Subject: Sonication system for a protein screening lab

Hello,

We fit out protein labs. For one customer's screening line we need an automated 24-probe sonication system: an enclosed, floor-standing machine that breaks open the cells in all wells of a deep-well plate together, then rinses its probes. After this site we expect to place 20 a year.

It takes ANSI/SLAS plates with 24 round-bottomed wells, 44 mm high and 0.5 kg filled. Leave a way to 96-well plates later. The process is validated with a 20 kHz, 750 W generator (203 x 387 x 222 mm), which must stand in the machine, and with converters that have a 63.5 mm case and a 1/2-20 UNF stud. It puts a mean of 35 W into the samples, which must stay under 35 °C. The lab supplies coolant at 4 °C and 1 bar on 5 mm tube, and wash water and a drain on 10 mm tube. The rinse water must be changed within 90 s.

An operator hands plates over at the front, 900 to 1,100 mm above the floor, with the cabinet closed. Nobody may be able to reach a moving probe. The samples are harmless, so aerosol need not be contained.

The floor space is 900 mm wide and 1,100 mm deep, with an aisle on each side, under a duct at 1,950 mm. The raised floor takes 160 kg. IEC 61010-1 applies, with its 250 N push at the top. Supply is 230 V, 1,000 W at most, and the room can reach 40 °C.

We aim at a build cost of 30,000 euros without generator and converters. We know that you mill, turn, weld, print plastics and work sheet and tube in house, and that your suppliers cast, mould, extrude, coat and make circuit boards.

Please send us your proposal.

Kind regards

**Design reasoning**

**Twenty-four probes on one source**

The plate fixes the probe grid: 4 x 6 at 18 mm, so 54 x 90 mm between the outer probes. One converter per probe is out, as a case is 63.5 mm wide. Even two converters, each driving half the grid, would stand 54 mm apart and clash. So one converter drives one block horn that carries all 24 probes.

A half wave at 20 kHz in aluminium is about 5,050 / (2 x 20,000) = 126 mm. The block is 76 x 120 x 110 mm, so its 120 mm side would ring sideways near the working frequency. Slots of 12 x 66 mm, two one way and one the other, break that up.

I take 70 µm each way at the tips. A plain titanium rod then sees ρcv = 4,430 x 4,950 x 8.8 m/s = 193 MPa, against about 400 MPa for polished Ti-6Al-4V at 10⁹ cycles; what the steps add is to be worked out. Aluminium tips would also erode into the samples. The block moves only 7.7 µm, about 14 MPa by the same formula before the slots concentrate it. 7075-T6 carries about 160 MPa for 5 x 10⁸ cycles; if the peak at slots and threads, still to be calculated, stays under that, it saves the price of a titanium block. The lift still has 1.5 kg in hand for one. The probes are turned, 135 mm long, with 12 mm radii at the steps.

Only the converter's case is clamped. It stands on a ledge, and an acetal square behind the block sets the grid straight: 0.5 mm of gap over 38 mm allows 0.75°, or 0.7 mm at a corner probe.

**Who moves: head, plate or bath**

The plate has to leave a closed cabinet anyway, so a shuttle through a front port gives the front-to-back axis. The head then needs only to lift and traverse. A bath on the shuttle would save the traverse, but it would carry 0.39 kg of water and its hoses, and would stand in the port while a plate is handed over. So the bath is fixed beside the plate, 155 mm away. The traverse has 333 mm, which also lets the head park to the left.

The bath is sunk through the deck, so the probes can be wetted as deep as in the wells, 38 mm. The lift needs 130 mm for the plate and 233 mm for the bath, and has 244 mm down to its buffer.

For the handover, the plate's middle comes to 122 mm in front of the cabinet. A telescopic slide would need a second stage and its drive. I run one fixed beam out into a folded channel 218 mm long instead, because the floor space allows it.

**Three screws, one layout**

All axes use a 12 mm ball screw, a matched bearing pair at the motor and a floating bearing at the far end. They share one bearing cap, and no block needs a casting tool. At 20 a year I mill them.

- Traverse: head and saddle are about 11 kg, and 12.5 kg with a titanium block. At 2 m/s² that takes 25 N. A 0.55 N m motor on a 10 mm lead gives 2π x 0.55 / 0.01 = 346 N before losses; I rate it at 300 N near rest and 150 N at 200 mm/s. The head, 7.5 kg with that block, hangs 195 mm ahead of the wall, 14.3 N m, which two rails 127 mm apart take as 113 N each; the saddle adds less. Their blocks are rated at 4.61 kN. The gap between wall and saddle is 16 mm, too thin for the nut, so the screw goes behind the wall and a bracket reaches through a slot.
- Lift: 7.5 kg weighs 74 N. The lead is 4 mm. The motor could give over 1,200 N, so its driver is set to 200 N to spare the probes. A ball screw runs back under load: 74 N makes 0.05 N m, and the brake holds 1 N m.
- Shuttle: it needs about 15 N, an estimate. A 0.26 N m motor on a 20 mm lead gives 82 N before losses; I rate it at 70 N. Near the port the driver safely limits current and speed to 0.7 A and 50 mm/s, which leaves 40 N.

**A port behind a light curtain**

A flap would need its own drive and guard. I left the port open, 156 x 121 mm clear, and put a light curtain behind its jambs. A hand at 2 m/s travels 200 mm in the 0.1 s that I allow for stopping. The horn's front face is 216 mm behind the curtain's window. The shuttle itself passes with lift, traverse and ultrasound at rest. Side doors face the aisles, with coded switches. Each side skirt has a stop button, as a single one on the right would be out of sight from the left.

**Cold samples, warm carriage**

The plate's wells lie in 24 cups of an aluminium insert on a chilled nest. About 24 x 500 mm² through 1 mm of polypropylene and 0.1 mm of air passes 1.4 W/K, so 35 W needs 25 K. An acetal frame, 6 mm thick, separates nest and shuttle and itself passes only 0.17 W/K, about 0.3 with screws and dowels, to keep dew off the guide. The insert is held by four screws, so a 96-well plate takes another insert and four dips, 9 mm apart.

**Frame, floor and water**

A welded frame needs a fixture and machined seats. T-slot profile is only sawn, drilled and tapped, and its slots take the cabinet's covers, so it suits the price. These are 5052 sheet, most of them folded. Wall and deck are 10 mm aluminium plate: together 20 kg, against 59 kg in steel, which would take the machine from an estimated 132 kg past the floor's 160 kg.

Feet under the legs, 567 mm apart, would let 1,295 N x 283.5 / 1,770 = 207 N tip it. At 757 mm it would take 277 N, a thin margin that the moving head eats into. So steel foot plates carry them out to 840 mm sideways and 890 mm front to back: 307 N the weaker way.

The generator stands low, in the stand. The 24 V supply, drivers, relays and control board go into the hood, above all water, with a fan. The 24 V supply is 200 W, which with the generator makes 950 W before losses. So the controller keeps axes and pumps at rest during ultrasound. A seamless drip tray lies under the hoses, and the cables from the stand pass beside it. The converter's cable and the head's earth wire run in two cable chains, and the coolant hoses in a third. The lift's motor cables roll in a tied loop behind the saddle.

**Putting it together**

The screw drives are built on the bench, where each lock nut can be tightened in the open. Deck, wall, axes, bath and head form one chassis, which is lowered between the corner posts before ceiling and top rails close it. The sonic stack goes in after that, before window, covers and doors. For service, the hood comes off with four screws, and the stack comes out from the front of its clamp. Under the duct the hood can rise 180 mm, but needs 185 mm to clear its cables, which must be laid lower.

**Check against the brief**

- Plate, converter and generator: met in outer size. The nest's pocket is 86.3 x 128.6 mm for plates up to 85.98 x 128.26 mm, the clamp is bored to 63.5 mm, and the generator has 527 x 577 mm between the legs. The cups assume 15.8 mm well bottoms, to be checked on the buyer's plate. The way to 96 wells is open; that insert is still to be designed.
- Samples under 35 °C: about 29 °C by calculation, plus the nest's own rise over the coolant. To be tested.
- Rinse water: met. 390 ml at 900 ml/min is 26 s to drain and 26 s to fill, 52 s of the 90 s.
- Handover height: met, 968 mm in 900 to 1,100 mm.
- No reach to a moving probe: missed at the port and at the doors. At the port the distance is enough if everything stops in 0.1 s. But from 200 mm/s at 2 m/s² the traverse alone takes that long, and with its torque off it only coasts: it needs a lower speed and a driven safe stop. The doors have switches but no locks, and the probes come within about 100 mm of the right door's outer face, which a hand covers in 0.05 s. Both doors need locks that hold until lift, traverse and ultrasound are at rest. To be worked out are the locks' place at the sills and a release circuit that proves standstill.
- Lab connections: the tube sizes are met. Waste and overflow leave separately; a Y-piece for 10 mm tube, packed with the machine, joins them at the drain. Coolant flow at 1 bar is to be tested.
- Floor space and height: met, 880 x 1,014 mm of 900 x 1,100 mm over feet, channel and shuttle, and 1,770 mm high under 1,950 mm.
- Mass: 132 kg is an estimate; to be weighed.
- 250 N push: 307 N with the centre of mass in the middle. The head over the bath moves it by 11 x 144 / 132 = 12 mm, which costs 9 N. Where the other parts put it is an open question, so to be tested.
- 1,000 W: to be tested. With all at work, 50 W wouldn't cover the losses. With axes and pumps at rest the 24 V supply draws about 70 W, an estimate, which leaves the generator 930 W for its 750 W: it may lose 180 W.
- 40 °C and the rest of IEC 61010-1: missed on noise, as the port stands open; all else is to be tested.
- Cost: not costed; quotes must settle it before release. Profile, folded sheet, the aluminium horn and the shared drive layout serve it.

Some weak spots stay open, as does the noise. No hard stop protects the plate from the lift, as the bath lies lower; only the controller does, so the lift needs a driver with a safe position limit. The open port lets noise out, which from 24 probes can harm hearing: it needs a flap after all, shut during ultrasound. To be worked out are its drive, a closing force that spares a hand, and a switch that lets the ultrasound run only with the flap shut. The deck's slot still opens into the channel, so the noise that is left is to be tested. The nest will gather dew even at 20 °C and 50 % humidity, where the dew point is 9 °C: it needs a jacket and a gutter. The shuttle hangs on a single guide block, about 80 mm beside the plate's middle. Its 4 kg make 3.1 N m there; the block's moment rating and tilt are to be worked out. The horn's frequency and its distance from other modes are estimates, so each stack is swept and its probes trimmed.

The model below still lacks the door locks, the flap, the drivers with a safe stop for the traverse and a safe position limit for the lift, and the nest's jacket and gutter. All of these hold up its release. The Y-piece isn't in it either, as it is packed loose, so it must be ordered apart from the model's parts.

design.py (build123d, millimetres) builds the pieces and their assembly, and ends with product, the parts list, where each made piece names the folder of its shop programs. Its other words: bodies: what moves as one, the first standing still; joins: how the copies of a body hold; joints: a tree, each at 0 in the pose drawn; after: joints that move first; stops: copies that meet at the end of a range; couples: gears, screws, belts and cables; cables: drawn only; order: each copy with the way it comes from, and how far; show: about six seconds of the product at work; yearly: how many are made in a year; spec: the ratings, loads, sizes and flows of such a product; drives: what moves each axis; tools: tool points with their payload; unit: two parts of one bought reducer or screw; tolerances: datums, sizes and fits that matter, by piece. Part 1 of 5:

FILE: design.py
"""Automated 24-probe sonication robot: an X-Z head over a Y plate shuttle, in a glazed cabinet on a stand."""

import math
from collections import namedtuple
from functools import cache

from build123d import *


X, Y, Z = Vector(1, 0, 0), Vector(0, 1, 0), Vector(0, 0, 1)
ON = (Align.CENTER, Align.CENTER, Align.MIN)
CUT = Mode.SUBTRACT
SIDES = (-1, 1)

# Metric screws: pitch, tap drill, clearance hole, counterbore
PITCH = {2.5: 0.45, 3: 0.5, 4: 0.7, 5: 0.8, 6: 1, 8: 1.25, 10: 1, 12: 1, 12.5: 1.27, 12.7: 1.27, 16: 1}
CORE = {3: 2.5, 4: 3.3, 5: 4.2, 6: 5, 8: 6.8, 10: 9, 12: 11, 12.5: 11.4, 12.7: 11.5}
CLEAR = {3: 3.4, 4: 4.5, 5: 5.5, 6: 6.6, 8: 9}
SINK = {3: 6, 4: 8, 5: 10}
CONE = 2.24  # ISO 10642 head, in thread diameters
DOWEL_D, DOWEL_L, DOWEL_HOLE = 4, 8, 5.5
LEAD_IN, POCKET_LEAD_IN = 0.5, 1  # chamfers at the mouth of a seat, and of the plate's pocket and the horn's slots

# Cabinet
WIDTH, DEPTH = 610, 660
SKIN = 1.5  # sheet of all covers; the cut edges of covers and plates are broken 0.25 before they are coated
CORNER_GAP = 0.25  # between the walls of a folded box
SKIN_PLAY, FRAME_PLAY = 0.8, 0.5  # room for a coated fit across two bends, and for what is set into the frame
STAND_TOP = 693
DECK_Z, EAVE_Z, ROOF_Z = 900, 1578, 1770
DECK_T, BASE_T, CEILING_T, PANEL_T, SHELF_T = 10, 6, 2, 4, 3
CEILING_Z = EAVE_Z - CEILING_T
MID_Z = (DECK_Z + CEILING_Z) / 2
CHAMBER_H = CEILING_Z - DECK_Z

# T-slot profile 40, slot 8
BAR, BAR_R, BAR_CORE = 40, 3, 6.8
SLOT_W, SLOT_LIP, SLOT_DEEP, SLOT_ROOM, SLOT_SIDE, SLOT_FLOOR = 8.2, 4.5, 12.2, 20, 7, 9
FRAME_X = WIDTH / 2 - SKIN
POST_X = FRAME_X - BAR / 2
INNER_X = FRAME_X - BAR
FRONT_Y, REAR_Y = SKIN + BAR / 2, DEPTH - SKIN - BAR / 2
CORNERS = [(s * POST_X, y) for s in SIDES for y in (FRONT_Y, REAR_Y)]
CROSS_L, SIDE_L = 2 * INNER_X, REAR_Y - FRONT_Y - BAR
CORE_THREAD = 18
KEY_HOLE = 7  # the hexagon key's way to a rail's end screw
FOOT_M, FOOT_H, FOOT_STUD, FOOT_D, FOOT_RIM, FOOT_AF, FOOT_HEX, FOOT_BALL, FOOT_PAD = 8, 24, 40, 40, 3.6, 10, 5, 12, 3
FOOT_OUT, FOOT_PLATE_T, FOOT_PLATE_SCREW = 136.5, 10, 70  # the feet stand outside the legs, so that 250 N at the hood doesn't tip it
LEG_Z = FOOT_H + FOOT_PLATE_T
LOW_RAIL_Z = LEG_Z + BAR / 2
STAND_RAIL_Z = STAND_TOP - BAR / 2
SPARE_NUT_END = 16  # from a rail's end: a spare nut, parked by a set screw, in the outer slot of the upper left and front rails
POST_Z = STAND_TOP + BASE_T
DECK_RAIL_Z = DECK_Z - DECK_T - BAR / 2
PROPS = [(s * POST_X, y) for s in SIDES for y in (FRONT_Y + BAR + FRAME_PLAY, REAR_Y - BAR - FRAME_PLAY)]  # under the deck's rails
TOP_RAIL_Z = EAVE_Z + BAR / 2
FRAME_TOP = EAVE_Z + BAR
WALL_POST_Y = 480
WALL_POST_CORES = (WALL_POST_Y - BAR / 2, WALL_POST_Y + BAR / 2)
JAMB_Y, WALL_Y, WALL_T = WALL_POST_Y - BAR, WALL_POST_Y + BAR, 10

# Screws of plates and covers
FLOOR_SCREWS = [(s * POST_X, y) for s in SIDES for y in (120, 540)]
DECK_SCREWS = [(s * POST_X, y) for s in SIDES for y in (90, 410, 580)]
WALL_SCREWS = [(s * POST_X, MID_Z + dz) for s in SIDES for dz in (-280, 0, 280)]
SKIRT_SCREWS = [(s * POST_X, z) for s in SIDES for z in (STAND_TOP + 34, DECK_Z - 34)]
COVER_MID, COVER_H, COVER_SCREW = (DECK_Z + EAVE_Z) / 2, EAVE_Z - DECK_Z - 0.5, 274
COVER_FRONT, COVER_SIDE, RETURN = 41, 47, 40
REAR_SCREWS = [(s * POST_X, COVER_MID + k * COVER_SCREW) for s in SIDES for k in (-1, 0, 1)]
HOOD_SCREW_X = 231
LOOM_X, LOOM_Y, LOOM_L, LOOM_W = -5, 604, 290, 18  # slot for the cables that climb the rear bay
VENT_L, VENT_W, VENT_PITCH = 60, 4, 9

# Doors, window and port
DOOR_W, DOOR_H, DOOR_T, DOOR_BAR = 383, 662, 25, 20
LEFT_OPEN, RIGHT_OPEN, DOOR_SWING = 60, 82, 181.8
PANE_T, GROOVE_W, GROOVE_D, PANE_PLAY = 5, 5.4, 6, 1
HINGE_L, HINGE_LEAF, HINGE_T, KNUCKLE_D, KNUCKLE_L, HINGE_PIN, HINGE_HOLE = 660, 20, 1, 4.5, 20, 2.5, 11
HINGE_X, HINGE_Y = WIDTH / 2 + 3.5, JAMB_Y - KNUCKLE_D / 2
POST_LEAF_Z = [s * z for s in SIDES for z in (45, 165, 285)]
DOOR_LEAF_Z = [s * z for s in SIDES for z in (60, 180, 300)]
DOOR_MID = HINGE_X - WIDTH / 2 + DOOR_T / 2  # hinge pin to the door's middle plane
DOOR_EDGE = (DOOR_BAR - GROOVE_D) / 2  # middle of a bar's solid part
DOOR_SCREW, DOOR_SINK = 7.5, 3.2
LATCH_Z, LATCH_D, CAM_L, CAM_W, CAM_T, CAM_TILT = 1220 - MID_Z, 10, 45, 18, 2.5, 12
STRIKE_L, STRIKE_W, STRIKE_T, STRIKE_SCREW, RAMP_FROM, RAMP_L, RAMP_DROP = 76, 21, 5, 30, -10, 30, 3
KEEPER_AT, KEEPER_UP, KEEPER_PITCH = 22, 16, 18
SILL_L, SILL_W, SILL_T, STOP_H, STOP_T, SEAL_T, SEAL_W = 386, 31, 4, 16, 3, 4, 5
SILL_Y, SILL_SCREW = COVER_SIDE + 2 + SILL_L / 2, 130
WINDOW_W, WINDOW_D, PANE_Y = 14, 32, 7.7
WINDOW_X, WINDOW_H = INNER_X - FRAME_PLAY / 2, CHAMBER_H - FRAME_PLAY
WINDOW_MID = DECK_Z + WINDOW_H / 2
WINDOW_SCREW, WINDOW_SINK = 200, 3
PORT_X, PORT_W, PORT_H = -11, 184, 135  # the port stands open for the shuttle
PORT_L, PORT_R = PORT_X - PORT_W / 2, PORT_X + PORT_W / 2
CURTAIN_L, CURTAIN_H, CURTAIN_PITCH, CURTAIN_GRIP = 130, 24, 80, 9  # a light curtain behind the jambs guards it
CURTAIN_X = [PORT_X + s * (PORT_W - WINDOW_W) / 2 for s in SIDES]

# Size 15 miniature profile rail; ball screw 12 with its bearings 8 x 22 x 7, blocks and motors
RAIL_W, RAIL_H, RAIL_PITCH, GUIDE_H, GUIDE_W, GUIDE_L = 15, 10, 40, 16, 32, 42
RAIL_DOWEL_IN, RAIL_DOWEL_PROUD = 30, 3  # each rail lies against two dowels, which the blocks pass over
GUIDE_HOLES = [(a, b) for a in (-10, 10) for b in (-12.5, 12.5)]
SCREW_D, JOURNAL_D, SCREW_END_D = 12, 8, 6.35
NUT_D, NUT_L, FLANGE_D, FLANGE_T, FLANGE_FLATS, NUT_PCD = 24, 40, 40, 10, 31, 32
NUT_HOLES = [(NUT_PCD / 2 * math.cos(math.radians(a)), NUT_PCD / 2 * math.sin(math.radians(a))) for a in (45, 135, 225, 315)]
BRACKET_L, BRACKET_HALF = NUT_L - FLANGE_T, 16
BEARING_D, BEARING_W, BEARING_LIP = 22, 7, 18
BLOCK_L, LIP_END, COUPLING_ROOM, END_L, END_HALF = 56, 17, 28, 14, 20
EAR_T, EAR_L, EAR_RIM, SEAT_THREAD = 14, 16, 7, 10.5
CAP_L, CAP_W, CAP_T, CAP_HOLES = 42, 36, 5, [(a * 17, b * 7) for a in SIDES for b in SIDES]
LOCK_NUT_L, LOCK_NUT_AF, LOCK_HEX_L, SET_SCREW = 8, 13, 4.5, 3
BUFFER_D, BUFFER_T = 30, 6
COUPLING_D, COUPLING_L, COUPLING_Z, HUB_L, HUB_SEAT = 19, 25, -49, 8, 2.5
HUB_SCREWS = [(5.8, HUB_SEAT, z) for z in (HUB_L / 2, COUPLING_L - HUB_L / 2)]
CLIP_T, CLIP_LUG, CLIP_B, CLIP_HOLE, CLIP_WIDE, CLIP_GROOVE, CLIP_GAP = 0.8, 3.2, 1.5, 1.2, 2.4, 7.6, 1.8  # DIN 471, 8
FLOAT, CAP_GAP = 2, 0.8  # room each way for the floating bearing, and for the cap to clamp the fixed pair (14 0/-0.5 wide, ISO 492)
PLATE_T = 10  # saddle and both carriages
PLATE_SINK, BEAM_SINK, GRIP = 5.5, 5, 5  # counterbores; metal under the heads of gusset and nest screws
Nema = namedtuple("Nema", "side holes pilot shaft screw")
NEMA23, NEMA17 = Nema(56.4, 47.14, 38.1, 6.35, 5), Nema(42.3, 31, 22, 5, 3)
FLANGE_GRIP, TAPPED_FLANGE, BLOCK_GRIP = 5, 4.5, 26  # a NEMA 23 is screwed through its flange; a NEMA 17 has threads, and is screwed through the block
MOTOR_SHAFT, ENCODER_D, ENCODER_L, BRAKE_D, BRAKE_L, SOCKET_H = 21, 32, 14, 54, 25, 7
Drive = namedtuple("Drive", "lead length height nema motor_l feet end_feet pin end_pin")
TRAVERSE_EAR, SLIM_HEIGHT = 39.5, GUIDE_H + PLATE_T + BRACKET_HALF
SLIM_SEATS = [(0, -10), (0, -44)], [(-12, END_L / 2), (12, END_L / 2)], (0, -27), (0, END_L / 2)  # screws and dowels: across, along
X_DRIVE = Drive(10, 390, 32, NEMA23, 41, [(s * TRAVERSE_EAR, -8) for s in SIDES], [(s * TRAVERSE_EAR, END_L / 2) for s in SIDES], (0, -44), (28, END_L / 2))
Z_DRIVE = Drive(4, 311, SLIM_HEIGHT, NEMA23, 56, *SLIM_SEATS)
Y_DRIVE = Drive(20, 548, SLIM_HEIGHT, NEMA17, 34, *SLIM_SEATS)
SWITCH_L, SWITCH_W, SWITCH_H, SWITCH_PITCH, SWITCH_GAP = 26, 10, 14, 12, 2  # each senses with its top face, across this gap

# X axis
HEAD_X, HEAD_Y = 26, 325
X_AXIS_Z, X_RAIL_GAP, X_RAIL_L, X_RAIL_MID = 1326, 127, 456, 18
X_RAIL_Z = [X_AXIS_Z + s * X_RAIL_GAP / 2 for s in SIDES]
X_SLOT_FROM, X_SLOT_TO, X_SLOT_H = -207, 240, 38
X_SHOULDER, X_BRACKET_AT, X_BRACKET_HALF = -176, 5, 17
X_BRACKET_SCREWS = [(17, -9), (17, 9)]
X_LUG = 14  # stands up from the nut's bracket, and passes the faces of both switches
X_GUIDES = [(x, z) for x in (-22, 42) for z in X_RAIL_Z]
X_SWITCHES = [(x, X_AXIS_Z + X_SLOT_H / 2 + SWITCH_W / 2) for x in (-148, 198)]
HARNESS_X, HARNESS_Z, HARNESS_W, HARNESS_H, HARNESS_D = 212, 1531, 56, 42, 18
HARNESS_SCREWS = [(20, s * 16) for s in SIDES]

# Z axis and head; x is measured from the horn's axis
SADDLE_Y = WALL_Y - GUIDE_H - PLATE_T
SADDLE_LEFT, SADDLE_RIGHT, SADDLE_LOW, SADDLE_TOP = -101, 62, 1085, 1492
TONGUE_RIGHT, TONGUE_LOW = -19, 1060  # under the Z screw's end and the lower switch
Z_RAIL_L, Z_RAIL_MID, Z_SCREW_X, Z_SHOULDER, Z_NUT_AT = 390, 1293, -71, 1388, 21
Z_GUIDES = (1365, 1450)
CARRIAGE_Y = SADDLE_Y - GUIDE_H - PLATE_T
CARRIAGE_HALF, CARRIAGE_LOW, CARRIAGE_TOP = 40, 1312, 1492
Z_ARM, Z_ARM_T, Z_ARM_SCREWS = 87, 10, [(42, 7.5), (42, 22.5), (80, 18)]  # ends short of the X bracket's screws
Z_ARM_ROOT, Z_ARM_STEP = 53, 6  # beyond its root the arm steps down, clear of the guide's screws
PLATFORM_Z, PLATFORM_T, CLAMP_HALF, CLAMP_SCREW, CLAMP_GAP, CLAMP_DEEP, PLATFORM_SCREW, PLATFORM_DOWEL = 1392, 15, 48, 40, 1, 41, 18, 30
LEDGE_D, LEDGE_T = 50, 3  # the converter's case stands on it
SQUARE_Z, SQUARE_T, SQUARE_GAP, SQUARE_SCREW, SQUARE_THREAD = CARRIAGE_LOW + 6, 10, 0.5, 25, 13
GUSSET_X, GUSSET_T, GUSSET_L, GUSSET_H, GUSSET_TIP = 32, 8, 118, 85, 12
GUSSET_BACK_SCREWS, GUSSET_FOOT_SCREWS = (25, 65), (30, 90)

# Cable chains, 7 x 15 inside. One lies on its side under the ceiling and one hangs beside the head: they carry the converter's cable and the head's earth wire
CHAIN_W, CHAIN_H, CHAIN_R = 20, 10, 38
LINK_L, LINK_T, LINK_SCREWS = 29, 2.5, (15, 24)  # their end brackets
CHAIN_LIFT = LINK_T + CHAIN_H / 2  # from a bracket's seat to the chain's middle
CHAIN_SPAN = 2 * (CHAIN_R + CHAIN_LIFT)  # between the seats of a chain's two brackets
CHAIN_L = {"X": 290, "Z": 380, "Y": 380}
ANCHOR_L, ANCHOR_T, ANCHOR_REACH, ANCHOR_SCREWS = 30, 10, 20, (6, 24)
CHAIN_POST_T, CHAIN_POST_X, CHAIN_POST_W, CHAIN_POST_SCREWS = 4, 33, 22, (1432, 1452)
X_CHAIN_Z, X_CHAIN_Y, X_CHAIN_MOVING, X_CHAIN_FIXED = CEILING_Z - ANCHOR_REACH, SADDLE_Y - CHAIN_POST_T, 37, 46
Z_CHAIN_X, Z_CHAIN_MOVING, Z_CHAIN_FIXED = GUSSET_X + GUSSET_T / 2 + ANCHOR_REACH, 1410, 1415
CEILING_ANCHOR = [(X_CHAIN_FIXED + along, X_CHAIN_Y - CHAIN_SPAN - ANCHOR_T / 2) for along in ANCHOR_SCREWS]
GUSSET_ANCHOR = [(SADDLE_Y - CHAIN_SPAN - ANCHOR_T / 2 - CARRIAGE_Y, Z_CHAIN_MOVING + along - PLATFORM_Z - PLATFORM_T) for along in ANCHOR_SCREWS]

# Ultrasonic stack. Block and probes ring together at 20.0 kHz with a gain of 9, even to 2% over the tips; no other mode lies within 500 Hz.
# The probes are polished Ti-6Al-4V; the diameters of stem and taper tune them.
# The block is driven at 9.7 um at most; at 7.7 the tips move their working 70 um. Each stack is swept, and its probes are trimmed together, 110 Hz a mm.
# Each probe is tightened to 5 N m: its stud then holds 3 kN against 0.2 kN of vibration, with 130 MPa in its neck.
HORN_TOP, HORN_W, HORN_L, HORN_H = 1349, 76, 120, 110
HORN_SLOT_W, HORN_SLOT_L, HORN_SLOT_Z, HORN_SLOT_Y = 12, 66, -56, 24
PROBE_PITCH, PROBE_GRID = 18, (4, 6)
PROBES = [((i - (PROBE_GRID[0] - 1) / 2) * PROBE_PITCH, (j - (PROBE_GRID[1] - 1) / 2) * PROBE_PITCH) for i in range(PROBE_GRID[0]) for j in range(PROBE_GRID[1])]
PROBE_STEPS = [(13, 48), (5.1, 88), (3, 135)]  # diameter, and how far down it ends
PROBE_ROOT, PROBE_BLEND = 4, 12  # the tip tapers from this diameter; the radius at both steps
PROBE_BLEND_L = [math.sqrt(PROBE_BLEND**2 - (PROBE_BLEND - (above - below) / 2) ** 2) for above, below in ((PROBE_STEPS[0][0], PROBE_STEPS[1][0]), (PROBE_STEPS[1][0], PROBE_ROOT))]
TIP_Z = HORN_TOP - HORN_H - PROBE_STEPS[-1][1]
PROBE_M, PROBE_STUD, PROBE_THREAD, PROBE_RELIEF_D, PROBE_RELIEF_L, PROBE_RELIEF_R = 8, 10, 12, 6.4, 3, 1
PROBE_FLATS, PROBE_FLATS_AT, PROBE_FLATS_L = 11, 12, 8
STUD_D, STUD_IN = 12.7, 12  # 1/2-20 UNF
CASE_D, CASE_L, NECK_D, NECK_L = 63.5, 121, 34, 46
NODE_Z, NODE_D, NODE_T, ISOLATOR_T = 56, 56, 4, 4
PIEZO_D, PIEZO_BORE, PIEZO_T, ELECTRODE_T, PIEZOS, PIEZO_Z, BACK_MASS_L = 38, 14, 5, 0.3, 6, 76, 24
BACK_MASS_Z = PIEZO_Z + PIEZOS * (PIEZO_T + ELECTRODE_T)

# Y axis and shuttle; y is measured from the plate's middle
SHUTTLE_Y, Y_AXIS_Z, Y_SHOULDER = 318, 858, 364
CHANNEL_X, CHANNEL_W, CHANNEL_H, CHANNEL_L = -109, 72, 76, 218
CHANNEL_SCREWS = [(y, z) for y in (-201, -35) for z in (842, 882)]
LIP_L, GUARD_X, GUARD_Z, GUARD_H, GUARD_LIP = 15, -70, 880, 19, 10  # the channel's drip lip, and the roof over the Y screw
GUARD_SCREWS = [(y, GUARD_Z + 11) for y in (-180, -110, -40)]
DECK_SLOT_X, DECK_SLOT_W, DECK_SLOT_END = -108, 49, 385
BEAM_X, BEAM_T, BEAM_FROM, BEAM_TO, BEAM_LOW = CHANNEL_X + SKIN, 8, -214, 441, 828
BEAM_FACE = BEAM_X + BEAM_T
Y_RAIL_L, Y_RAIL_MID = 534, 91
Y_SWITCHES = [(y, 835) for y in (-160, 340)]
YOKE_Y, YOKE_T, YOKE_FROM, YOKE_TO, YOKE_LOW, YOKE_GAP_TO, YOKE_GAP_LOW = (27, 430), 12, BEAM_X - 28, 7, 796, -25, 816
YOKE_DECK_SCREWS, YOKE_BEAM_SCREWS = (-124, -5), (836, 868)
Y_EAR, Y_EAR_T, Y_EAR_SCREWS, Y_BRACKET_HALF = 30, 9, [(24.5, 8), (24.5, 22)], 19
CHAIN_X, CHAIN_END_Y = -50.5, 100  # the coolant hoses' cable chain
CHAIN_Z = Y_AXIS_Z - Y_BRACKET_HALF - CHAIN_LIFT
HOSE_GUIDE_Z, HOSE_GUIDE_H, HOSE_GUIDE_T, HOSE_GUIDE_NOSE, HOSE_GUIDE_SCREWS = 879, 8, 8.5, 9, (-15, -7)  # holds both hoses off the rail and the switches
HOSE_EYE, HOSE_EYES_X, HOSE_EYES_Y = 6.5, (7, -2), -(GUIDE_L + HOSE_GUIDE_NOSE) / 2  # x from the carriage's left face
TROUGH_W, TROUGH_T, TROUGH_Z = 30, 2, Y_AXIS_Z - Y_BRACKET_HALF - CHAIN_SPAN
TROUGH_SCREWS = [(CHAIN_X + s * 8, (YOKE_LOW + YOKE_GAP_LOW) / 2) for s in SIDES]
TRAY_Z, TRAY_T, TRAY_LEFT, TRAY_SCREWS = 912, 12, -85, (-14, 14)
WELL_PLATE_W, WELL_PLATE_L, WELL_PLATE_H = 85.48, 127.76, 44  # ANSI/SLAS microplate
WELL_D, WELL_WALL, WELL_LIFT, WELL_SHOULDER = 15.8, 1, 1, 13  # its round well bottoms, and how far they begin and end over the skirt's edge
NEST_W, NEST_L, NEST_H, INSULATOR_T = 92, 134, 41, 6
INSULATOR_WINDOWS = [(80, 88), (56, 122)]
INSERT_W, INSERT_L, INSERT_H, INSERT_R, INSERT_SEAT, INSERT_PLAY, INSERT_SINK = 76, 112, 17, 6, 4, 0.1, 3.2
INSERT_SCREWS = [(a * PROBE_PITCH, b * 2 * PROBE_PITCH) for a in SIDES for b in SIDES]
CUP_D, CUP_DEEP = 16, 11.5
POCKET_W, POCKET_L, POCKET_D, POCKET_R = 86.3, 128.6, 3.5, 2.1  # takes the largest plate of ANSI/SLAS 1, 85.98 x 128.26, with its sharpest corners, R1.58
TRAY_TOP = TRAY_Z + TRAY_T
NEST_Z = TRAY_TOP + INSULATOR_T
INSERT_Z = NEST_Z + NEST_H - POCKET_D - INSERT_SEAT
WELL_PLATE_Z = INSERT_Z + INSERT_H - CUP_DEEP - WELL_LIFT  # the plate lies in the cups, with its skirt 0.5 over the pocket's floor
NEST_DOWELS, NEST_DOWEL_L = [(0, s * 50) for s in SIDES], DOWEL_L + INSULATOR_T
NEST_SCREWS = [(a * 36, b * 57) for a in SIDES for b in SIDES]
COOLANT_Y, COOLANT_X, COOLANT_Z, ELBOW_OUT, ELBOW_DOWN = 31, 20, 11, 19, 26

# Wash station and lamps
BASIN_X, BASIN_Y, BASIN_W, BASIN_L, BASIN_H = 144, 342, 168, 152, 18
BATH_W, BATH_L, BATH_R, BATH_DEEP, BATH_FLOOR, BATH_WALL = 70, 106, 9, 62, 10, 4  # the bath is sunk through the deck
TUB_W, TUB_L, TUB_R = BATH_W + 2 * BATH_WALL, 130, 10
TUB_Y, TUB_Z = HEAD_Y - BATH_L / 2 - BATH_WALL + TUB_L / 2, DECK_Z + BASIN_H - BATH_DEEP - BATH_FLOOR
LEVEL_X, LEVEL_Z, LEVEL_WALL = BASIN_X + 16, DECK_Z + BASIN_H / 2, 3  # the sensor that ends the filling
SPANNER_W, SPANNER_L, SPANNER_Y = 36, 14, BASIN_Y + BASIN_L / 2 + 5  # the deck is open under its lock nut, for the nut's corners and the spanner's jaws
WEIR_W, WEIR_Z, OVERFLOW_AT, OVERFLOW_D = 38, LEVEL_Z + 2, (BASIN_X - 13, 388), 14  # the fill pump's whole flow runs over it 4 deep
NIPPLE_M, NIPPLE_HEX, NIPPLE_NOSE, WASH_HOSE = 12, 5, 14, 10
BASIN_SCREWS = [(BASIN_X + a * 72, BASIN_Y + b * 64) for a in SIDES for b in SIDES]
BATH_PORTS = [(BASIN_X + s * 18, HEAD_Y + s * 36) for s in SIDES] + [OVERFLOW_AT]  # fill, drain and overflow
PUMP_PLATE_X, PUMP_PLATE_Y, PUMP_PLATE_SCREW, PUMP_PITCH, PUMP_Z, PUMP_SCREW = 57, 165, 16, 66, 845, 35
PUMP_HEAD_D, PUMP_HEAD_H, PUMP_MOTOR_D, PUMP_MOTOR_L = 60, 30, 37, 60  # each pump moves the bath's 390 ml in 26 s
PUMP_BARBS = [(42, s * 16, 18) for s in SIDES]
DRIP_X, DRIP_W, DRIP_L, DRIP_H, DRIP_RIM, DRIP_R, DRIP_DRAFT = -35, 446, 654, 20, 10, 12, 5
DRIP_SHEET, DRIP_T, LEAK_AT = 2, 1.8, (230, 400)  # the wall before and after forming; the leak sensor stands dry, beside the tray
LAMP_X, LAMP_Y, LAMP_D, LAMP_H, LAMP_SCREW, LED_D, LED_T = 199, 420, 66, 32, 18, 42, 6
CEILING_GLANDS = [(x, X_CHAIN_Y - CHAIN_SPAN + CHAIN_LIFT) for x in (118, 92)]  # in line with the X chain
GLAND_M, GLAND_THREAD, GLAND_H, GROMMET_WALL = 12.5, 8, 19, 2  # PG7
MOUNT_L, MOUNT_W, MOUNT_H, MOUNT_FLOOR = 22, 16, 9, 3  # cable ties' seats
LOOP_Z, LOOP_X, WALL_MOUNTS, SADDLE_MOUNT, RECESS_D, RECESS_DEEP = 1560, -40, (50, 90), (38, 1473), 28, 4  # the X loop's upper run, its bend's centre and its ties
LAMP_HOLE, BASE_SLOT_X, BASE_SLOT_L, LINED_W = 10, 226, 68, LOOM_W + 2 * GROMMET_WALL  # the base plate's slot lies beside the drip tray, far from the hoses
SENSOR_HOLES = [(x + s * 26, 75) for x, s in zip(CURTAIN_X, SIDES)] + [(LEVEL_X, 455)]

# Working places. The tips stop 4 over the wells' floors, 38 inside the wells, and go as far under the bath's level.
WELL_Z = WELL_PLATE_Z + WELL_LIFT + WELL_WALL
TIP_GAP = 4
WETTED = WELL_PLATE_Z + WELL_PLATE_H - WELL_Z - TIP_GAP
DIP, RINSE = WELL_Z + TIP_GAP - TIP_Z, LEVEL_Z - WETTED - TIP_Z
OVER_PLATE, OVER_BASIN, PARK, LOAD = PORT_X - HEAD_X, BASIN_X - HEAD_X, -120, -440
Z_HOME, Z_LIMIT = (-30, 1478), (-33, CARRIAGE_LOW + RINSE - 1 - SWITCH_W / 2)  # the carriage meets the lower switch only past the rinse

# Electrics
PANEL_Y, PANEL_W, PANEL_L = 265, 600, 350
PANEL_TOP = FRAME_TOP + PANEL_T
PANEL_SCREWS = [(s * POST_X, PANEL_Y + b * 145) for s in SIDES for b in SIDES]
SUPPLY_AT, SUPPLY_HOLES = (-140, 160), [(a * 75, b * 25) for a in SIDES for b in SIDES]
DRIVERS_AT, DRIVER_SCREW = [(x, 330) for x in (-210, -120, -30)], 56
BOARD_AT, BOARD_W, BOARD_L, BOARD_T, STANDOFF_H = (145, 335), 190, 110, 1.6, 10
STANDOFF_AF, STANDOFF_THREAD = 5.5, 6
BOARD_HOLES = [(a * (BOARD_W / 2 - 5), b * (BOARD_L / 2 - 5)) for a in (-1, 0, 1) for b in SIDES]
BOARD_EDGE = BOARD_L / 2 - 7
INPUTS = {"X home": -76, "X limit": -61, "Z home": -46, "Z limit": -31, "Y home": -16, "Y limit": 16, "level": 31, "leak": 46, "safety": 61, "generator": 76}  # keyed plugs along the rear edge
OUTPUTS = {"X step": -72, "Z step": -54, "Y step": -36, "fill": -18, "drain": 16, "brake": 30, "lamps": 44, "fan": 58, "supply": 74}  # and along the front edge
BOARD_PLUGS = {**{name: (x, BOARD_EDGE) for name, x in INPUTS.items()}, **{name: (x, -BOARD_EDGE) for name, x in OUTPUTS.items()}, "usb": (2 - BOARD_W / 2, 0)}
DIN_AT, DIN_L, DIN_H, DIN_SCREW = (130, 160), 220, 7.5, 100
TERMINALS_X, BREAKER_X, CONTACTOR_X, PORT_RELAY_X, RELAY_X = 65, 99, 135, 173, 200
PANEL_EARTH, BASE_EARTH, SHELF_EARTH, WALL_EARTH, HOOD_EARTH, HEAD_EARTH = (5, 245), (225, 520), (110, 550), (170, 1480), (250, 1660), (-18, 115)
TOOTHED_T, TAG_T = 0.5, 0.8
FAN_AT, FAN_W, FAN_T, FAN_HOLES = (-150, 1695), 80, 25, [(a * 35.75, b * 35.75) for a in SIDES for b in SIDES]
GENERATOR_AT, GENERATOR_W, GENERATOR_L, GENERATOR_H = (-20, 310), 203, 387, 222
GENERATOR_FEET = [(a * 75, b * 150) for a in SIDES for b in SIDES]
GENERATOR_SOCKETS = {"mains": -19, "converter": 0, "control": 19, "inhibit": 38}
SHELF_Z = LOW_RAIL_Z + BAR / 2
SERVICE_Z, INLET_X, INLET_SCREW, USB_X, USB_SCREW = 790, 200, 20, 130, 14
BULKHEAD_M, BULKHEAD_X, WASH_BULKHEAD_M, WASH_BULKHEAD_X, BULKHEAD_L = 12, (-240, -205), 16, (-165, -65, 35), 18  # coolant; wash water, waste and overflow
SKIRT_EARTH_X = 245
STOP_Y, RESET_Y, BUTTON_HOLE = 120, 190, 22.3
DOOR_SWITCH_X, DOOR_SWITCH_Y = 265.5, HINGE_Y - KNUCKLE_D / 2 - DOOR_W + DOOR_BAR + KEEPER_AT
DOOR_LEAD_X, DOOR_LEAD_Y = DOOR_SWITCH_X - 10, DOOR_SWITCH_Y + 45


# Features that many pieces share. Each works on the piece that is being built.

def facing(spots, way):
    return [Plane(spot, z_dir=way).location for spot in spots]


def rod(d, spots, way, length, mode=Mode.ADD):
    with Locations(*facing(spots, way)):
        Cylinder(d / 2, length, align=ON, mode=mode)


def slab(x0, x1, y0, y1, z0, z1, mode=Mode.ADD):
    with Locations(((x0 + x1) / 2, (y0 + y1) / 2, (z0 + z1) / 2)):
        Box(abs(x1 - x0), abs(y1 - y0), abs(z1 - z0), mode=mode)


def drilled(d, spots, way, depth):
    rod(d, spots, way, depth, CUT)


def bored(d, spots, way, depth):
    """A flat-bottomed H7 seat with a lead-in."""
    rod(d, spots, way, depth, CUT)
    with Locations(*facing(spots, way)):
        Cone(d / 2 + LEAD_IN, d / 2, LEAD_IN, align=ON, mode=CUT)


def round_ended(d, spots, way, length, mode=Mode.ADD):
    with BuildPart(mode=Mode.PRIVATE) as finger:
        Cylinder(d / 2, length - d / 2, align=ON)
        with Locations((0, 0, length - d / 2)):
            Sphere(d / 2, arc_size1=0, align=ON)
    with Locations(*facing(spots, way)):
        add(finger.part, mode=mode)


def cupped(d, spots, way, depth):
    """A hole with a ball mill's round bottom."""
    round_ended(d, spots, way, depth, CUT)


def dowelled(spots, way):
    """A blind, reamed H7 hole for half a dowel."""
    rod(DOWEL_D, spots, way, DOWEL_HOLE, CUT)


def tapped(m, spots, way, depth, through=False):
    """A blind thread has its tap drill three pitches deeper."""
    rod(m, spots, way, depth, CUT)
    if not through:
        rod(CORE[m], spots, way, depth + 3 * PITCH[m], CUT)


def counterbored(m, spots, way, depth, sink):
    rod(CLEAR[m], spots, way, depth, CUT)
    rod(SINK[m], spots, way, sink, CUT)


def countersunk(m, spots, way, depth):
    rod(CLEAR[m], spots, way, depth, CUT)
    with Locations(*facing(spots, way)):
        Cone(CONE * m / 2, m / 2, (CONE - 1) * m / 2, align=ON, mode=CUT)


def eased(edges):
    """The lead-in round a pocket's mouth."""
    chamfer(edges, POCKET_LEAD_IN)


def outline(points, plane=Plane.XY):
    with BuildSketch(plane) as sketch:
        with BuildLine():
            Polyline(*points, close=True)
        make_face()
    return sketch.sketch


def turned(points):
    """Revolves (radius, z) points about z."""
    revolve(outline(points, Plane.XZ), Axis.Z)


def slots(plane, spots, length, width, depth, angle=0):
    with BuildSketch(plane) as sketch:
        with Locations(*spots):
            SlotOverall(length, width, rotation=angle)
    extrude(sketch.sketch, depth, dir=plane.z_dir, mode=CUT)


def pan(plane, w, h, t, flanges=None):
    """Sheet w x h over its outer faces, lying on plane. flanges: outer height by side, in degrees from the plane's x; bend radius t."""
    flanges, r = flanges or {}, 2 * t
    half = {0: w / 2, 90: h / 2, 180: w / 2, 270: h / 2}
    flat = {side: half[side] - r * (side in flanges) for side in half}
    extrude(outline([(flat[0], flat[90]), (-flat[180], flat[90]), (-flat[180], -flat[270]), (flat[0], -flat[270])], plane), t, dir=plane.z_dir)
    for side, high in flanges.items():
        out = plane.x_dir.rotate(Axis((0, 0, 0), plane.z_dir), side)
        along, before, after = out.cross(plane.z_dir), (side + 90) % 360, (side - 90) % 360
        root = Plane(plane.origin + out * flat[side] + plane.z_dir * r - along * flat[before], x_dir=out, z_dir=along)
        with BuildSketch(root) as bend:
            Circle(r)
            Circle(t, mode=CUT)
            Rectangle(r, r, align=(Align.MIN, Align.MAX), mode=Mode.INTERSECT)
        length = flat[before] + flat[after]
        extrude(bend.sketch, length, dir=along)
        lap = [(end in flanges) * ((r if side in (90, 270) else t) - CORNER_GAP) for end in (before, after)]  # closes a box's corners
        extrude(outline([(t, 0), (r, 0), (r, high - r), (t, high - r)], root.offset(-lap[0])), length + sum(lap), dir=along)


def drive_screws(drive):
    """(across, along) from the screw's shoulder, for both blocks."""
    return drive.feet + [(across, drive.length + along) for across, along in drive.end_feet]


def drive_dowels(drive):
    return [drive.pin, (drive.end_pin[0], drive.length + drive.end_pin[1])]


def rail_holes(length):
    count = int((length - 20) // RAIL_PITCH) + 1
    return [(k - (count - 1) / 2) * RAIL_PITCH for k in range(count)]


def rail_dowels(length):
    """(along, across) from the rail's middle."""
    return [(s * (length / 2 - RAIL_DOWEL_IN), -(RAIL_W + DOWEL_D) / 2) for s in SIDES]


# In the coordinates of wall, saddle and beam
X_RAIL_DOWELS = [(X_RAIL_MID + along, 0, z + across - DECK_Z) for z in X_RAIL_Z for along, across in rail_dowels(X_RAIL_L)]
Z_RAIL_DOWELS = [(-across, 0, Z_RAIL_MID + along - X_AXIS_Z) for along, across in rail_dowels(Z_RAIL_L)]
Y_RAIL_DOWELS = [(0, Y_RAIL_MID + along, across) for along, across in rail_dowels(Y_RAIL_L)]


# Stand and frame

@cache
def t_slot_section(cells=1):
    """40 x 40 profile, or 40 x 80 with its long side along y."""
    face = BAR / 2
    half = [(SLOT_W / 2, face), (SLOT_W / 2, face - SLOT_LIP), (SLOT_ROOM / 2, face - SLOT_LIP), (SLOT_ROOM / 2, face - SLOT_SIDE), (SLOT_FLOOR / 2, face - SLOT_DEEP)]
    groove = outline([(-u, v) for u, v in half] + half[::-1])
    with BuildSketch() as section:
        RectangleRounded(BAR, BAR * cells, BAR_R)
        for y, inward in [(0, None)] if cells == 1 else [(-face, 0), (face, 180)]:
            with Locations((0, y)):
                Circle(BAR_CORE / 2, mode=CUT)
            with Locations(*[Location((0, y), angle) for angle in (0, 90, 180, 270) if angle != inward]):
                add(groove, mode=CUT)
        if cells == 2:
            with BuildLine():
                Polyline((4.5, 12), (15.5, 4), (15.5, -4), (4.5, -12), (-4.5, -12), (-15.5, -4), (-15.5, 4), (-4.5, 12), close=True)
            make_face(mode=CUT)
    return section.sketch


def key_holes(way, heights):
    drilled(KEY_HOLE, [Z * z - way * BAR / 2 for z in heights], way, BAR)


def make_foot_plate():
    """Lies under a leg and its two low rails, and carries the foot toward +x +y. Origin: under the leg's middle."""
    arm = FOOT_PLATE_SCREW + BAR / 2
    half = [(-BAR / 2, -arm), (BAR / 2, -arm), (FOOT_OUT + FOOT_D / 2, FOOT_OUT)]
    with BuildPart() as plate:
        extrude(outline(half + [(y, x) for x, y in half[::-1]]), FOOT_PLATE_T, dir=Z)
        fillet(plate.edges().filter_by(Axis.Z), 10)
        drilled(CLEAR[8], [(0, 0), (-FOOT_PLATE_SCREW, 0), (0, -FOOT_PLATE_SCREW)], Z, FOOT_PLATE_T)
        tapped(FOOT_M, [(FOOT_OUT, FOOT_OUT)], Z, FOOT_PLATE_T, through=True)
    return plate.part


def make_stand_leg():
    with BuildPart() as leg:
        extrude(t_slot_section(), STAND_TOP - LEG_Z, dir=Z)
        for way in (X, Y):
            key_holes(way, [LOW_RAIL_Z - LEG_Z, STAND_RAIL_Z - LEG_Z])
        tapped(8, [(0, 0, 0)], Z, LOW_RAIL_Z - LEG_Z + 1)  # runs out in the key holes
    return leg.part


def frame_rail(length, cross_holes=()):
    with BuildPart() as rail:
        extrude(t_slot_section(), length, dir=Z)
        tapped(8, [(0, 0, 0)], Z, CORE_THREAD)
        tapped(8, [(0, 0, length)], -Z, CORE_THREAD)
        if cross_holes:
            drilled(CLEAR[8], [(0, -BAR / 2, z) for z in cross_holes], Y, BAR)
    return rail.part


def make_cross_rail():
    return frame_rail(CROSS_L)


def make_stand_side_rail():
    return frame_rail(SIDE_L)


def make_frame_side_rail():
    return frame_rail(SIDE_L, [y - FRONT_Y - BAR / 2 for y in WALL_POST_CORES])


def make_rail_prop():
    """Sets the deck's height and carries its weight."""
    return frame_rail(DECK_RAIL_Z - BAR / 2 - POST_Z)


def make_corner_post():
    with BuildPart() as post:
        extrude(t_slot_section(), FRAME_TOP - POST_Z, dir=Z)
        key_holes(X, [TOP_RAIL_Z - POST_Z])
        key_holes(Y, [DECK_RAIL_Z - POST_Z, TOP_RAIL_Z - POST_Z])
        tapped(8, [(0, 0, 0)], Z, CORE_THREAD)
    return post.part


def make_wall_post():
    with BuildPart() as post:
        extrude(t_slot_section(2), CHAMBER_H / 2, both=True)
        for s in SIDES:
            tapped(8, [(0, y - WALL_POST_Y, s * CHAMBER_H / 2) for y in WALL_POST_CORES], -s * Z, 26)
        tapped(3, [(POST_X - HINGE_X + HINGE_HOLE, -BAR, z) for z in POST_LEAF_Z], Y, 6)
    return post.part


def floor_plate(t):
    """Fills the frame, notched round the corner posts."""
    with BuildSketch() as plan:
        with Locations((0, (DEPTH - SKIN) / 2)):
            Rectangle(2 * FRAME_X, DEPTH - SKIN)
        with Locations(*[(x + math.copysign(BAR / 2, x), y + math.copysign(BAR / 2, y - DEPTH / 2)) for x, y in CORNERS]):
            RectangleRounded(2 * BAR + 2, 2 * BAR + 2, 2, mode=CUT)
    extrude(plan.sketch, t, dir=Z)


def make_shelf():
    with BuildPart() as shelf:
        pan(Plane((0, DEPTH / 2, 0)), 2 * FRAME_X, SIDE_L - 60, SHELF_T)
        drilled(CLEAR[8], FLOOR_SCREWS, Z, SHELF_T)
        drilled(CLEAR[4], [Vector(GENERATOR_AT) + foot for foot in GENERATOR_FEET], Z, SHELF_T)
        drilled(CLEAR[4], [SHELF_EARTH], Z, SHELF_T)
    return shelf.part


def make_base_plate():
    with BuildPart() as plate:
        with BuildSketch():
            with Locations((0, DEPTH / 2)):
                RectangleRounded(2 * FRAME_X, DEPTH - 2 * SKIN, BAR_R)
        extrude(amount=BASE_T)
        slots(Plane.XY, [(BASE_SLOT_X, LOOM_Y)], BASE_SLOT_L, LINED_W, BASE_T)
        drilled(CLEAR[8], FLOOR_SCREWS, Z, BASE_T)
        countersunk(8, CORNERS + PROPS, Z, BASE_T)
        tapped(4, [BASE_EARTH], Z, BASE_T, through=True)
    return plate.part


def make_deck():
    with BuildPart() as deck:
        floor_plate(DECK_T)
        with BuildSketch():
            with Locations((DECK_SLOT_X + DECK_SLOT_W / 2, 0)):
                RectangleRounded(DECK_SLOT_W, 2 * DECK_SLOT_END, 8)
            with Locations((BASIN_X, TUB_Y)):
                RectangleRounded(TUB_W + 2 * FRAME_PLAY, TUB_L + 2 * FRAME_PLAY, TUB_R)
            with Locations((LEVEL_X, SPANNER_Y)):
                RectangleRounded(SPANNER_W, SPANNER_L, 4)
        extrude(amount=DECK_T, mode=CUT)
        slots(Plane.XY, [(LOOM_X, LOOM_Y)], LOOM_L + 2 * GROMMET_WALL, LINED_W, DECK_T)
        top = lambda spots: [(x, y, DECK_T) for x, y in spots]
        countersunk(8, top(DECK_SCREWS), -Z, DECK_T)
        countersunk(6, top((x, y) for x in YOKE_DECK_SCREWS for y in YOKE_Y), -Z, DECK_T)
        countersunk(5, top((PUMP_PLATE_X, PUMP_PLATE_Y + s * PUMP_PLATE_SCREW) for s in SIDES), -Z, DECK_T)
        countersunk(8, [(s * POST_X, y) for s in SIDES for y in WALL_POST_CORES], Z, DECK_T)
        drilled(CLEAR[4], top(BASIN_SCREWS), -Z, DECK_T)
        drilled(LAMP_HOLE, top([(s * DOOR_LEAD_X, DOOR_LEAD_Y) for s in SIDES] + SENSOR_HOLES), -Z, DECK_T)
        tapped(4, top((s * POST_X, SILL_Y + b * SILL_SCREW) for s in SIDES for b in SIDES), -Z, DECK_T, through=True)
        tapped(3, top((s * DOOR_SWITCH_X, DOOR_SWITCH_Y + b * KEEPER_PITCH / 2) for s in SIDES for b in SIDES), -Z, DECK_T, through=True)
    return deck.part


def make_ceiling():
    with BuildPart() as ceiling:
        floor_plate(CEILING_T)
        slots(Plane.XY, [(LOOM_X, LOOM_Y)], LOOM_L + 2 * GROMMET_WALL, LINED_W, CEILING_T)
        drilled(CLEAR[8], [(s * POST_X, y) for s in SIDES for y in WALL_POST_CORES], Z, CEILING_T)
        drilled(CLEAR[4], [(s * POST_X, SILL_Y + b * SILL_SCREW) for s in SIDES for b in SIDES], Z, CEILING_T)
        drilled(CLEAR[3], [(s * LAMP_X + b * LAMP_SCREW, LAMP_Y) for s in SIDES for b in SIDES], Z, CEILING_T)
        drilled(LAMP_HOLE, [(s * LAMP_X, LAMP_Y) for s in SIDES], Z, CEILING_T)
        drilled(GLAND_M + 0.3, CEILING_GLANDS, Z, CEILING_T)
        drilled(CLEAR[4], CEILING_ANCHOR, Z, CEILING_T)
    return ceiling.part


def make_wall():
    """Carries the X rails in front and the X drive behind; z is measured from the deck."""
    with BuildPart() as wall:
        slab(-FRAME_X, FRAME_X, 0, WALL_T, 0, CHAMBER_H - FRAME_PLAY)
        with BuildSketch(Plane.XZ):
            with Locations(((X_SLOT_FROM + X_SLOT_TO) / 2, X_AXIS_Z - DECK_Z)):
                RectangleRounded(X_SLOT_TO - X_SLOT_FROM, X_SLOT_H, 4)
        extrude(amount=-WALL_T, mode=CUT)
        front = lambda spots: [(x, 0, z - DECK_Z) for x, z in spots]
        drilled(CLEAR[8], front(WALL_SCREWS), Y, WALL_T)
        drilled(CLEAR[5], front((X_SHOULDER + along, X_AXIS_Z + across) for across, along in drive_screws(X_DRIVE)), Y, WALL_T)
        dowelled([(X_SHOULDER + along, WALL_T, X_AXIS_Z - across - DECK_Z) for across, along in drive_dowels(X_DRIVE)], -Y)
        slots(Plane.XZ.offset(-WALL_T), [(HARNESS_X - 7, HARNESS_Z - DECK_Z)], 38, 28, WALL_T)
        drilled(CLEAR[4], front((HARNESS_X + x, HARNESS_Z + z) for x, z in HARNESS_SCREWS), Y, WALL_T)
        tapped(3, front((X_RAIL_MID + x, z) for x in rail_holes(X_RAIL_L) for z in X_RAIL_Z), Y, WALL_T, through=True)
        dowelled(X_RAIL_DOWELS, Y)
        tapped(3, [(x + s * SWITCH_PITCH / 2, WALL_T, z - DECK_Z) for x, z in X_SWITCHES for s in SIDES], -Y, 6)
        tapped(4, front((x, LOOP_Z) for x in WALL_MOUNTS), Y, WALL_T, through=True)
        tapped(4, [(WALL_EARTH[0], WALL_T, WALL_EARTH[1] - DECK_Z)], -Y, WALL_T, through=True)
    return wall.part


def make_control_panel():
    with BuildPart() as panel:
        pan(Plane((0, PANEL_Y, 0)), PANEL_W, PANEL_L, PANEL_T)
        drilled(CLEAR[8], PANEL_SCREWS, Z, PANEL_T)
        drilled(CLEAR[4], [Vector(SUPPLY_AT) + hole for hole in SUPPLY_HOLES], Z, PANEL_T)
        tapped(4, [(x, y + s * DRIVER_SCREW) for x, y in DRIVERS_AT for s in SIDES] + [(DIN_AT[0] + s * DIN_SCREW, DIN_AT[1]) for s in SIDES] + [PANEL_EARTH], Z, PANEL_T, through=True)
        tapped(3, [Vector(BOARD_AT) + hole for hole in BOARD_HOLES], Z, PANEL_T, through=True)
    return panel.part


# Covers

def make_hood():
    """Origin: the middle of its top front edge."""
    # Its four corners are welded and ground before coating; they are drawn open
    high, deep = ROOF_Z - EAVE_Z, DEPTH + SKIN_PLAY
    rear = Plane((0, deep, -ROOF_Z), x_dir=X, z_dir=-Y)
    with BuildPart() as hood:
        pan(Plane((0, deep / 2, 0), x_dir=X, z_dir=-Z), WIDTH + SKIN_PLAY, deep, SKIN, dict.fromkeys((0, 90, 180, 270), high))
        for y, way in ((0, Y), (deep, -Y)):
            drilled(CLEAR[8], [(s * HOOD_SCREW_X, y, TOP_RAIL_Z - ROOF_Z) for s in SIDES], way, SKIN)
        drilled(CLEAR[4], [rear.from_local_coords(spot) for spot in [Vector(FAN_AT) + hole for hole in FAN_HOLES] + [HOOD_EARTH]], -Y, SKIN)
        slots(rear, [(x, FAN_AT[1] + k * VENT_PITCH) for x in (FAN_AT[0], 80, 160) for k in range(-3, 4)], VENT_L, VENT_W, SKIN)
    return hood.part


def make_post_cover():
    """Origin: the outer corner at half height."""
    with BuildPart() as cover:
        pan(Plane((COVER_FRONT / 2, 0, 0), x_dir=X, z_dir=Y), COVER_FRONT, COVER_H, SKIN, {180: COVER_SIDE})
        drilled(CLEAR[8], [(FRONT_Y, 0, s * COVER_SCREW) for s in SIDES], Y, SKIN)
        drilled(CLEAR[8], [(0, FRONT_Y, s * COVER_SCREW) for s in SIDES], X, SKIN)
    return cover.part

def make_side_panel():
    with BuildPart() as panel:
        pan(Plane((0, (JAMB_Y + DEPTH) / 2, 0), x_dir=Y, z_dir=X), DEPTH - JAMB_Y, COVER_H, SKIN, {0: RETURN})
        drilled(CLEAR[8], [(0, WALL_POST_CORES[0], s * COVER_SCREW) for s in SIDES], X, SKIN)
        drilled(CLEAR[8], [(FRONT_Y, DEPTH, k * COVER_SCREW) for k in (-1, 0, 1)], -Y, SKIN)
    return panel.part


def make_rear_cover():
    face = Plane((0, SKIN, 0), x_dir=X, z_dir=-Y)
    with BuildPart() as cover:
        pan(face, WIDTH, COVER_H, SKIN)
        drilled(CLEAR[8], [(x, SKIN, z - COVER_MID) for x, z in REAR_SCREWS], -Y, SKIN)
        slots(face, [(x, 200 + k * VENT_PITCH) for x in (-200, -120) for k in range(6)], VENT_L, VENT_W, SKIN)
    return cover.part


SKIRT_H, SKIRT_MID = DECK_Z - STAND_TOP, (DECK_Z + STAND_TOP) / 2


def side_skirt(buttons, side):
    """The left one as it stands; the right one is turned over about y."""
    deep = DEPTH + SKIN_PLAY
    with BuildPart() as skirt:
        pan(Plane((0, deep / 2, 0), x_dir=Y, z_dir=X), deep, SKIRT_H, SKIN, {0: RETURN, 180: RETURN})
        for y, way in ((0, Y), (deep, -Y)):
            drilled(CLEAR[8], [(FRONT_Y, y, z - SKIRT_MID) for x, z in SKIRT_SCREWS[:2]], way, SKIN)
        drilled(BUTTON_HOLE, [(0, y, side * (SKIRT_MID - SERVICE_Z)) for y in buttons], X, SKIN)  # 22 mm operators
    return skirt.part


def make_left_skirt():
    return side_skirt((STOP_Y,), -1)


def make_right_skirt():
    return side_skirt((STOP_Y, RESET_Y), 1)


def make_front_skirt():
    with BuildPart() as skirt:
        pan(Plane.XZ, WIDTH, SKIRT_H, SKIN)
        slab(CHANNEL_X - 0.5, CHANNEL_X + CHANNEL_W + 0.5, -SKIN, 0, SKIRT_H / 2 - CHANNEL_H - 0.5, SKIRT_H / 2, CUT)
        drilled(CLEAR[8], [(x, 0, z - SKIRT_MID) for x, z in SKIRT_SCREWS], -Y, SKIN)
    return skirt.part


def make_rear_skirt():
    z = SERVICE_Z - SKIRT_MID
    with BuildPart() as skirt:
        pan(Plane((0, SKIN, 0), x_dir=X, z_dir=-Y), WIDTH, SKIRT_H, SKIN)
        slab(INLET_X - 14, INLET_X + 14, 0, SKIN, z - 24, z + 24, CUT)  # IEC 60320 C14 module
        slab(USB_X - 7, USB_X + 7, 0, SKIN, z - 7, z + 7, CUT)  # USB B
        drilled(CLEAR[8], [(x, 0, high - SKIRT_MID) for x, high in SKIRT_SCREWS], Y, SKIN)
        drilled(CLEAR[3], [(x + s * pitch, 0, z) for x, pitch in ((INLET_X, INLET_SCREW), (USB_X, USB_SCREW)) for s in SIDES], Y, SKIN)
        drilled(BULKHEAD_M + 0.3, [(x, 0, z) for x in BULKHEAD_X], Y, SKIN)
        drilled(WASH_BULKHEAD_M + 0.3, [(x, 0, z) for x in WASH_BULKHEAD_X], Y, SKIN)
        drilled(CLEAR[4], [(SKIRT_EARTH_X, 0, z)], Y, SKIN)
    return skirt.part


def make_channel():
    """Origin: the left bottom edge, in the cabinet's front face."""
    with BuildPart() as channel:
        pan(Plane((CHANNEL_W / 2, -CHANNEL_L / 2, 0)), CHANNEL_W, CHANNEL_L, SKIN, dict.fromkeys((0, 180, 270), CHANNEL_H))
        slab(4 * SKIN, CHANNEL_W - 4 * SKIN, 0, LIP_L, 0, SKIN)  # leads spills into the drip tray
        drilled(CLEAR[6], [(0, y, z - DECK_Z + CHANNEL_H) for y, z in CHANNEL_SCREWS], X, SKIN)
        drilled(CLEAR[4], [(CHANNEL_W, y, z - DECK_Z + CHANNEL_H) for y, z in GUARD_SCREWS], -X, SKIN)
    return channel.part


GUARD_WALL = CHANNEL_X + CHANNEL_W - SKIN


def make_screw_guard():
    """Roofs the Y screw and its nut in the channel; only the carriage passes beside it, along a folded edge. Origin: the heel of its bend, in the cabinet's front face."""
    wide, long = GUARD_WALL - GUARD_X, CHANNEL_L - SKIN - FRAME_PLAY
    with BuildPart() as guard:
        pan(Plane((-wide / 2, -long / 2, 0)), wide, long, SKIN, {0: GUARD_H, 180: GUARD_LIP})
        drilled(CLEAR[4], [(0, y, z - GUARD_Z) for y, z in GUARD_SCREWS], -X, SKIN)
    return guard.part


def tray_form(skin, margin=0):
    """The drip tray's inside under a lid as large as its rim, grown by skin."""
    rim = DRIP_RIM - skin * (1 - math.tan(math.radians(DRIP_DRAFT)))
    with BuildPart() as form:
        with BuildSketch(Plane.XY.offset(DRIP_H - skin)):
            RectangleRounded(DRIP_W - 2 * rim, DRIP_L - 2 * rim, DRIP_R + skin)
        extrude(amount=DRIP_T - DRIP_H, taper=DRIP_DRAFT)
        fillet(form.edges().group_by(Axis.Z)[0], 2 * DRIP_SHEET + skin)
        with BuildSketch(Plane.XY.offset(DRIP_H - skin)):
            Rectangle(DRIP_W + 2 * margin, DRIP_L + 2 * margin)
        extrude(amount=skin or margin)
        fillet(form.faces().filter_by(Plane.XY).sort_by(Axis.Z)[1].inner_wires()[0].edges(), 2 * DRIP_SHEET - skin)
    return form.part


def make_drip_tray():
    """Seamless. Holds 4 litres, and lies under every hose and fitting, from the channel's lip to the bulkheads."""
    with BuildPart() as tray:
        add(tray_form(DRIP_T))
        add(tray_form(0, DRIP_RIM), mode=CUT)
    return tray.part


def make_harness_cover():
    """Shields the Z cables where they come through the wall; they leave it on the left."""
    with BuildPart() as cover:
        slab(-HARNESS_W / 2, HARNESS_W / 2, -HARNESS_D, 0, -HARNESS_H / 2, HARNESS_H / 2)
        for x in (-9, 9):
            slab(x - 3, x + 3, -HARNESS_D, 2 - HARNESS_D, -HARNESS_H / 2, HARNESS_H / 2, CUT)
        with BuildSketch(Plane.XZ):
            with Locations((-HARNESS_W / 2, 0)):
                RectangleRounded(HARNESS_W + 24, HARNESS_H - 12, 6)
        extrude(amount=13, mode=CUT)
        tapped(4, [(x, 0, z) for x, z in HARNESS_SCREWS], -Y, 8)
    return cover.part


LAMP_PROFILE = [(LAMP_D / 2 - 6, 0), (LAMP_D / 2 - 6, -13), (LAMP_D / 2, -13), (LAMP_D / 2, -18), (LAMP_D / 2 - 5, -18), (LAMP_D / 2 - 5, -23), (LAMP_D / 2 - 2, -23),
                (LAMP_D / 2 - 2, -26), (LAMP_D / 2 - 8, -LAMP_H)]
LED_SEAT_D, LED_SEAT_DEEP, LAMP_BORE = LED_D + 0.2, 10, 14


def make_lamp_housing():
    with BuildPart() as housing:
        turned([(LAMP_BORE / 2, 0), *LAMP_PROFILE, (LED_SEAT_D / 2, -LAMP_H), (LED_SEAT_D / 2, LED_SEAT_DEEP - LAMP_H), (LAMP_BORE / 2, LED_SEAT_DEEP - LAMP_H)])
        tapped(3, [(s * LAMP_SCREW, 0, 0) for s in SIDES], -Z, 7)
    return housing.part


# Doors and window. A bar runs along z; its groove opens toward -y.

def glazing_bar(across, high, groove_x, length):
    a, g = across / 2, GROOVE_W / 2
    section = outline([(-a, 0), (-a, -high), (groove_x - g, -high), (groove_x - g, GROOVE_D - high), (groove_x + g, GROOVE_D - high), (groove_x + g, -high), (a, -high), (a, 0)], Plane.XY.offset(-length / 2))
    extrude(section, length, dir=Z)


def door_stile(hinged):
    with BuildPart() as stile:
        glazing_bar(DOOR_T, DOOR_BAR, 0, DOOR_H)
        counterbored(3, [(a * DOOR_SCREW, 0, b * (DOOR_H / 2 - DOOR_EDGE)) for a in SIDES for b in SIDES], -Y, DOOR_BAR, DOOR_SINK)
        if hinged:
            tapped(3, [(HINGE_HOLE - DOOR_MID, 0, z) for z in DOOR_LEAF_Z], -Y, 6)
        else:
            drilled(LATCH_D + 0.2, [(-DOOR_T / 2, -DOOR_EDGE, LATCH_Z)], X, DOOR_T)
    return stile.part


def make_hinge_stile():
    return door_stile(True)


def make_latch_stile():
    return door_stile(False)


DOOR_RAIL_L = DOOR_W - 2 * DOOR_BAR


def door_rail(keeper):
    with BuildPart() as rail:
        glazing_bar(DOOR_T, DOOR_BAR, 0, DOOR_RAIL_L)
        for s in SIDES:
            tapped(3, [(a * DOOR_SCREW, -DOOR_EDGE, s * DOOR_RAIL_L / 2) for a in SIDES], -s * Z, 9.5)
        if keeper:  # in both faces, for a left or a right door
            for s in SIDES:
                tapped(3, [(s * DOOR_T / 2, -KEEPER_UP, KEEPER_AT - DOOR_RAIL_L / 2 + b * KEEPER_PITCH / 2) for b in SIDES], -s * X, 6)
    return rail.part


def make_door_top_rail():
    return door_rail(False)


def make_door_bottom_rail():
    return door_rail(True)


DOOR_PANE_W, DOOR_PANE_H = DOOR_W - 4 * DOOR_EDGE - PANE_PLAY, DOOR_H - 4 * DOOR_EDGE - PANE_PLAY


def make_door_pane():
    with BuildPart() as pane:
        with BuildSketch():
            RectangleRounded(DOOR_PANE_W, DOOR_PANE_H, 2)
        extrude(amount=PANE_T)
    return pane.part


def make_door_sill():
    """Lies under and over each door; the upstand carries the seal. Origin: on the screws' line."""
    edge = POST_X - WIDTH / 2
    with BuildPart() as sill:
        back = edge + SILL_W
        extrude(outline([(edge, 0), (back, 0), (back, STOP_H), (back - STOP_T, STOP_H), (back - STOP_T, SILL_T), (edge, SILL_T)], Plane.XY.offset(-SILL_L / 2)), SILL_L, dir=Z)
        countersunk(4, [(0, SILL_T, s * SILL_SCREW) for s in SIDES], -Y, SILL_T)
    return sill.part


def make_door_seal():
    """Soft sponge. The latched door squeezes it by a quarter, along its top and bottom rails."""
    with BuildPart() as seal:
        pan(Plane.XY, SILL_L - 16, SEAL_W, SEAL_T)
    return seal.part


WINDOW_GROOVE_X = PANE_Y - WINDOW_D / 2
WINDOW_SCREW_X = FRONT_Y - WINDOW_D / 2
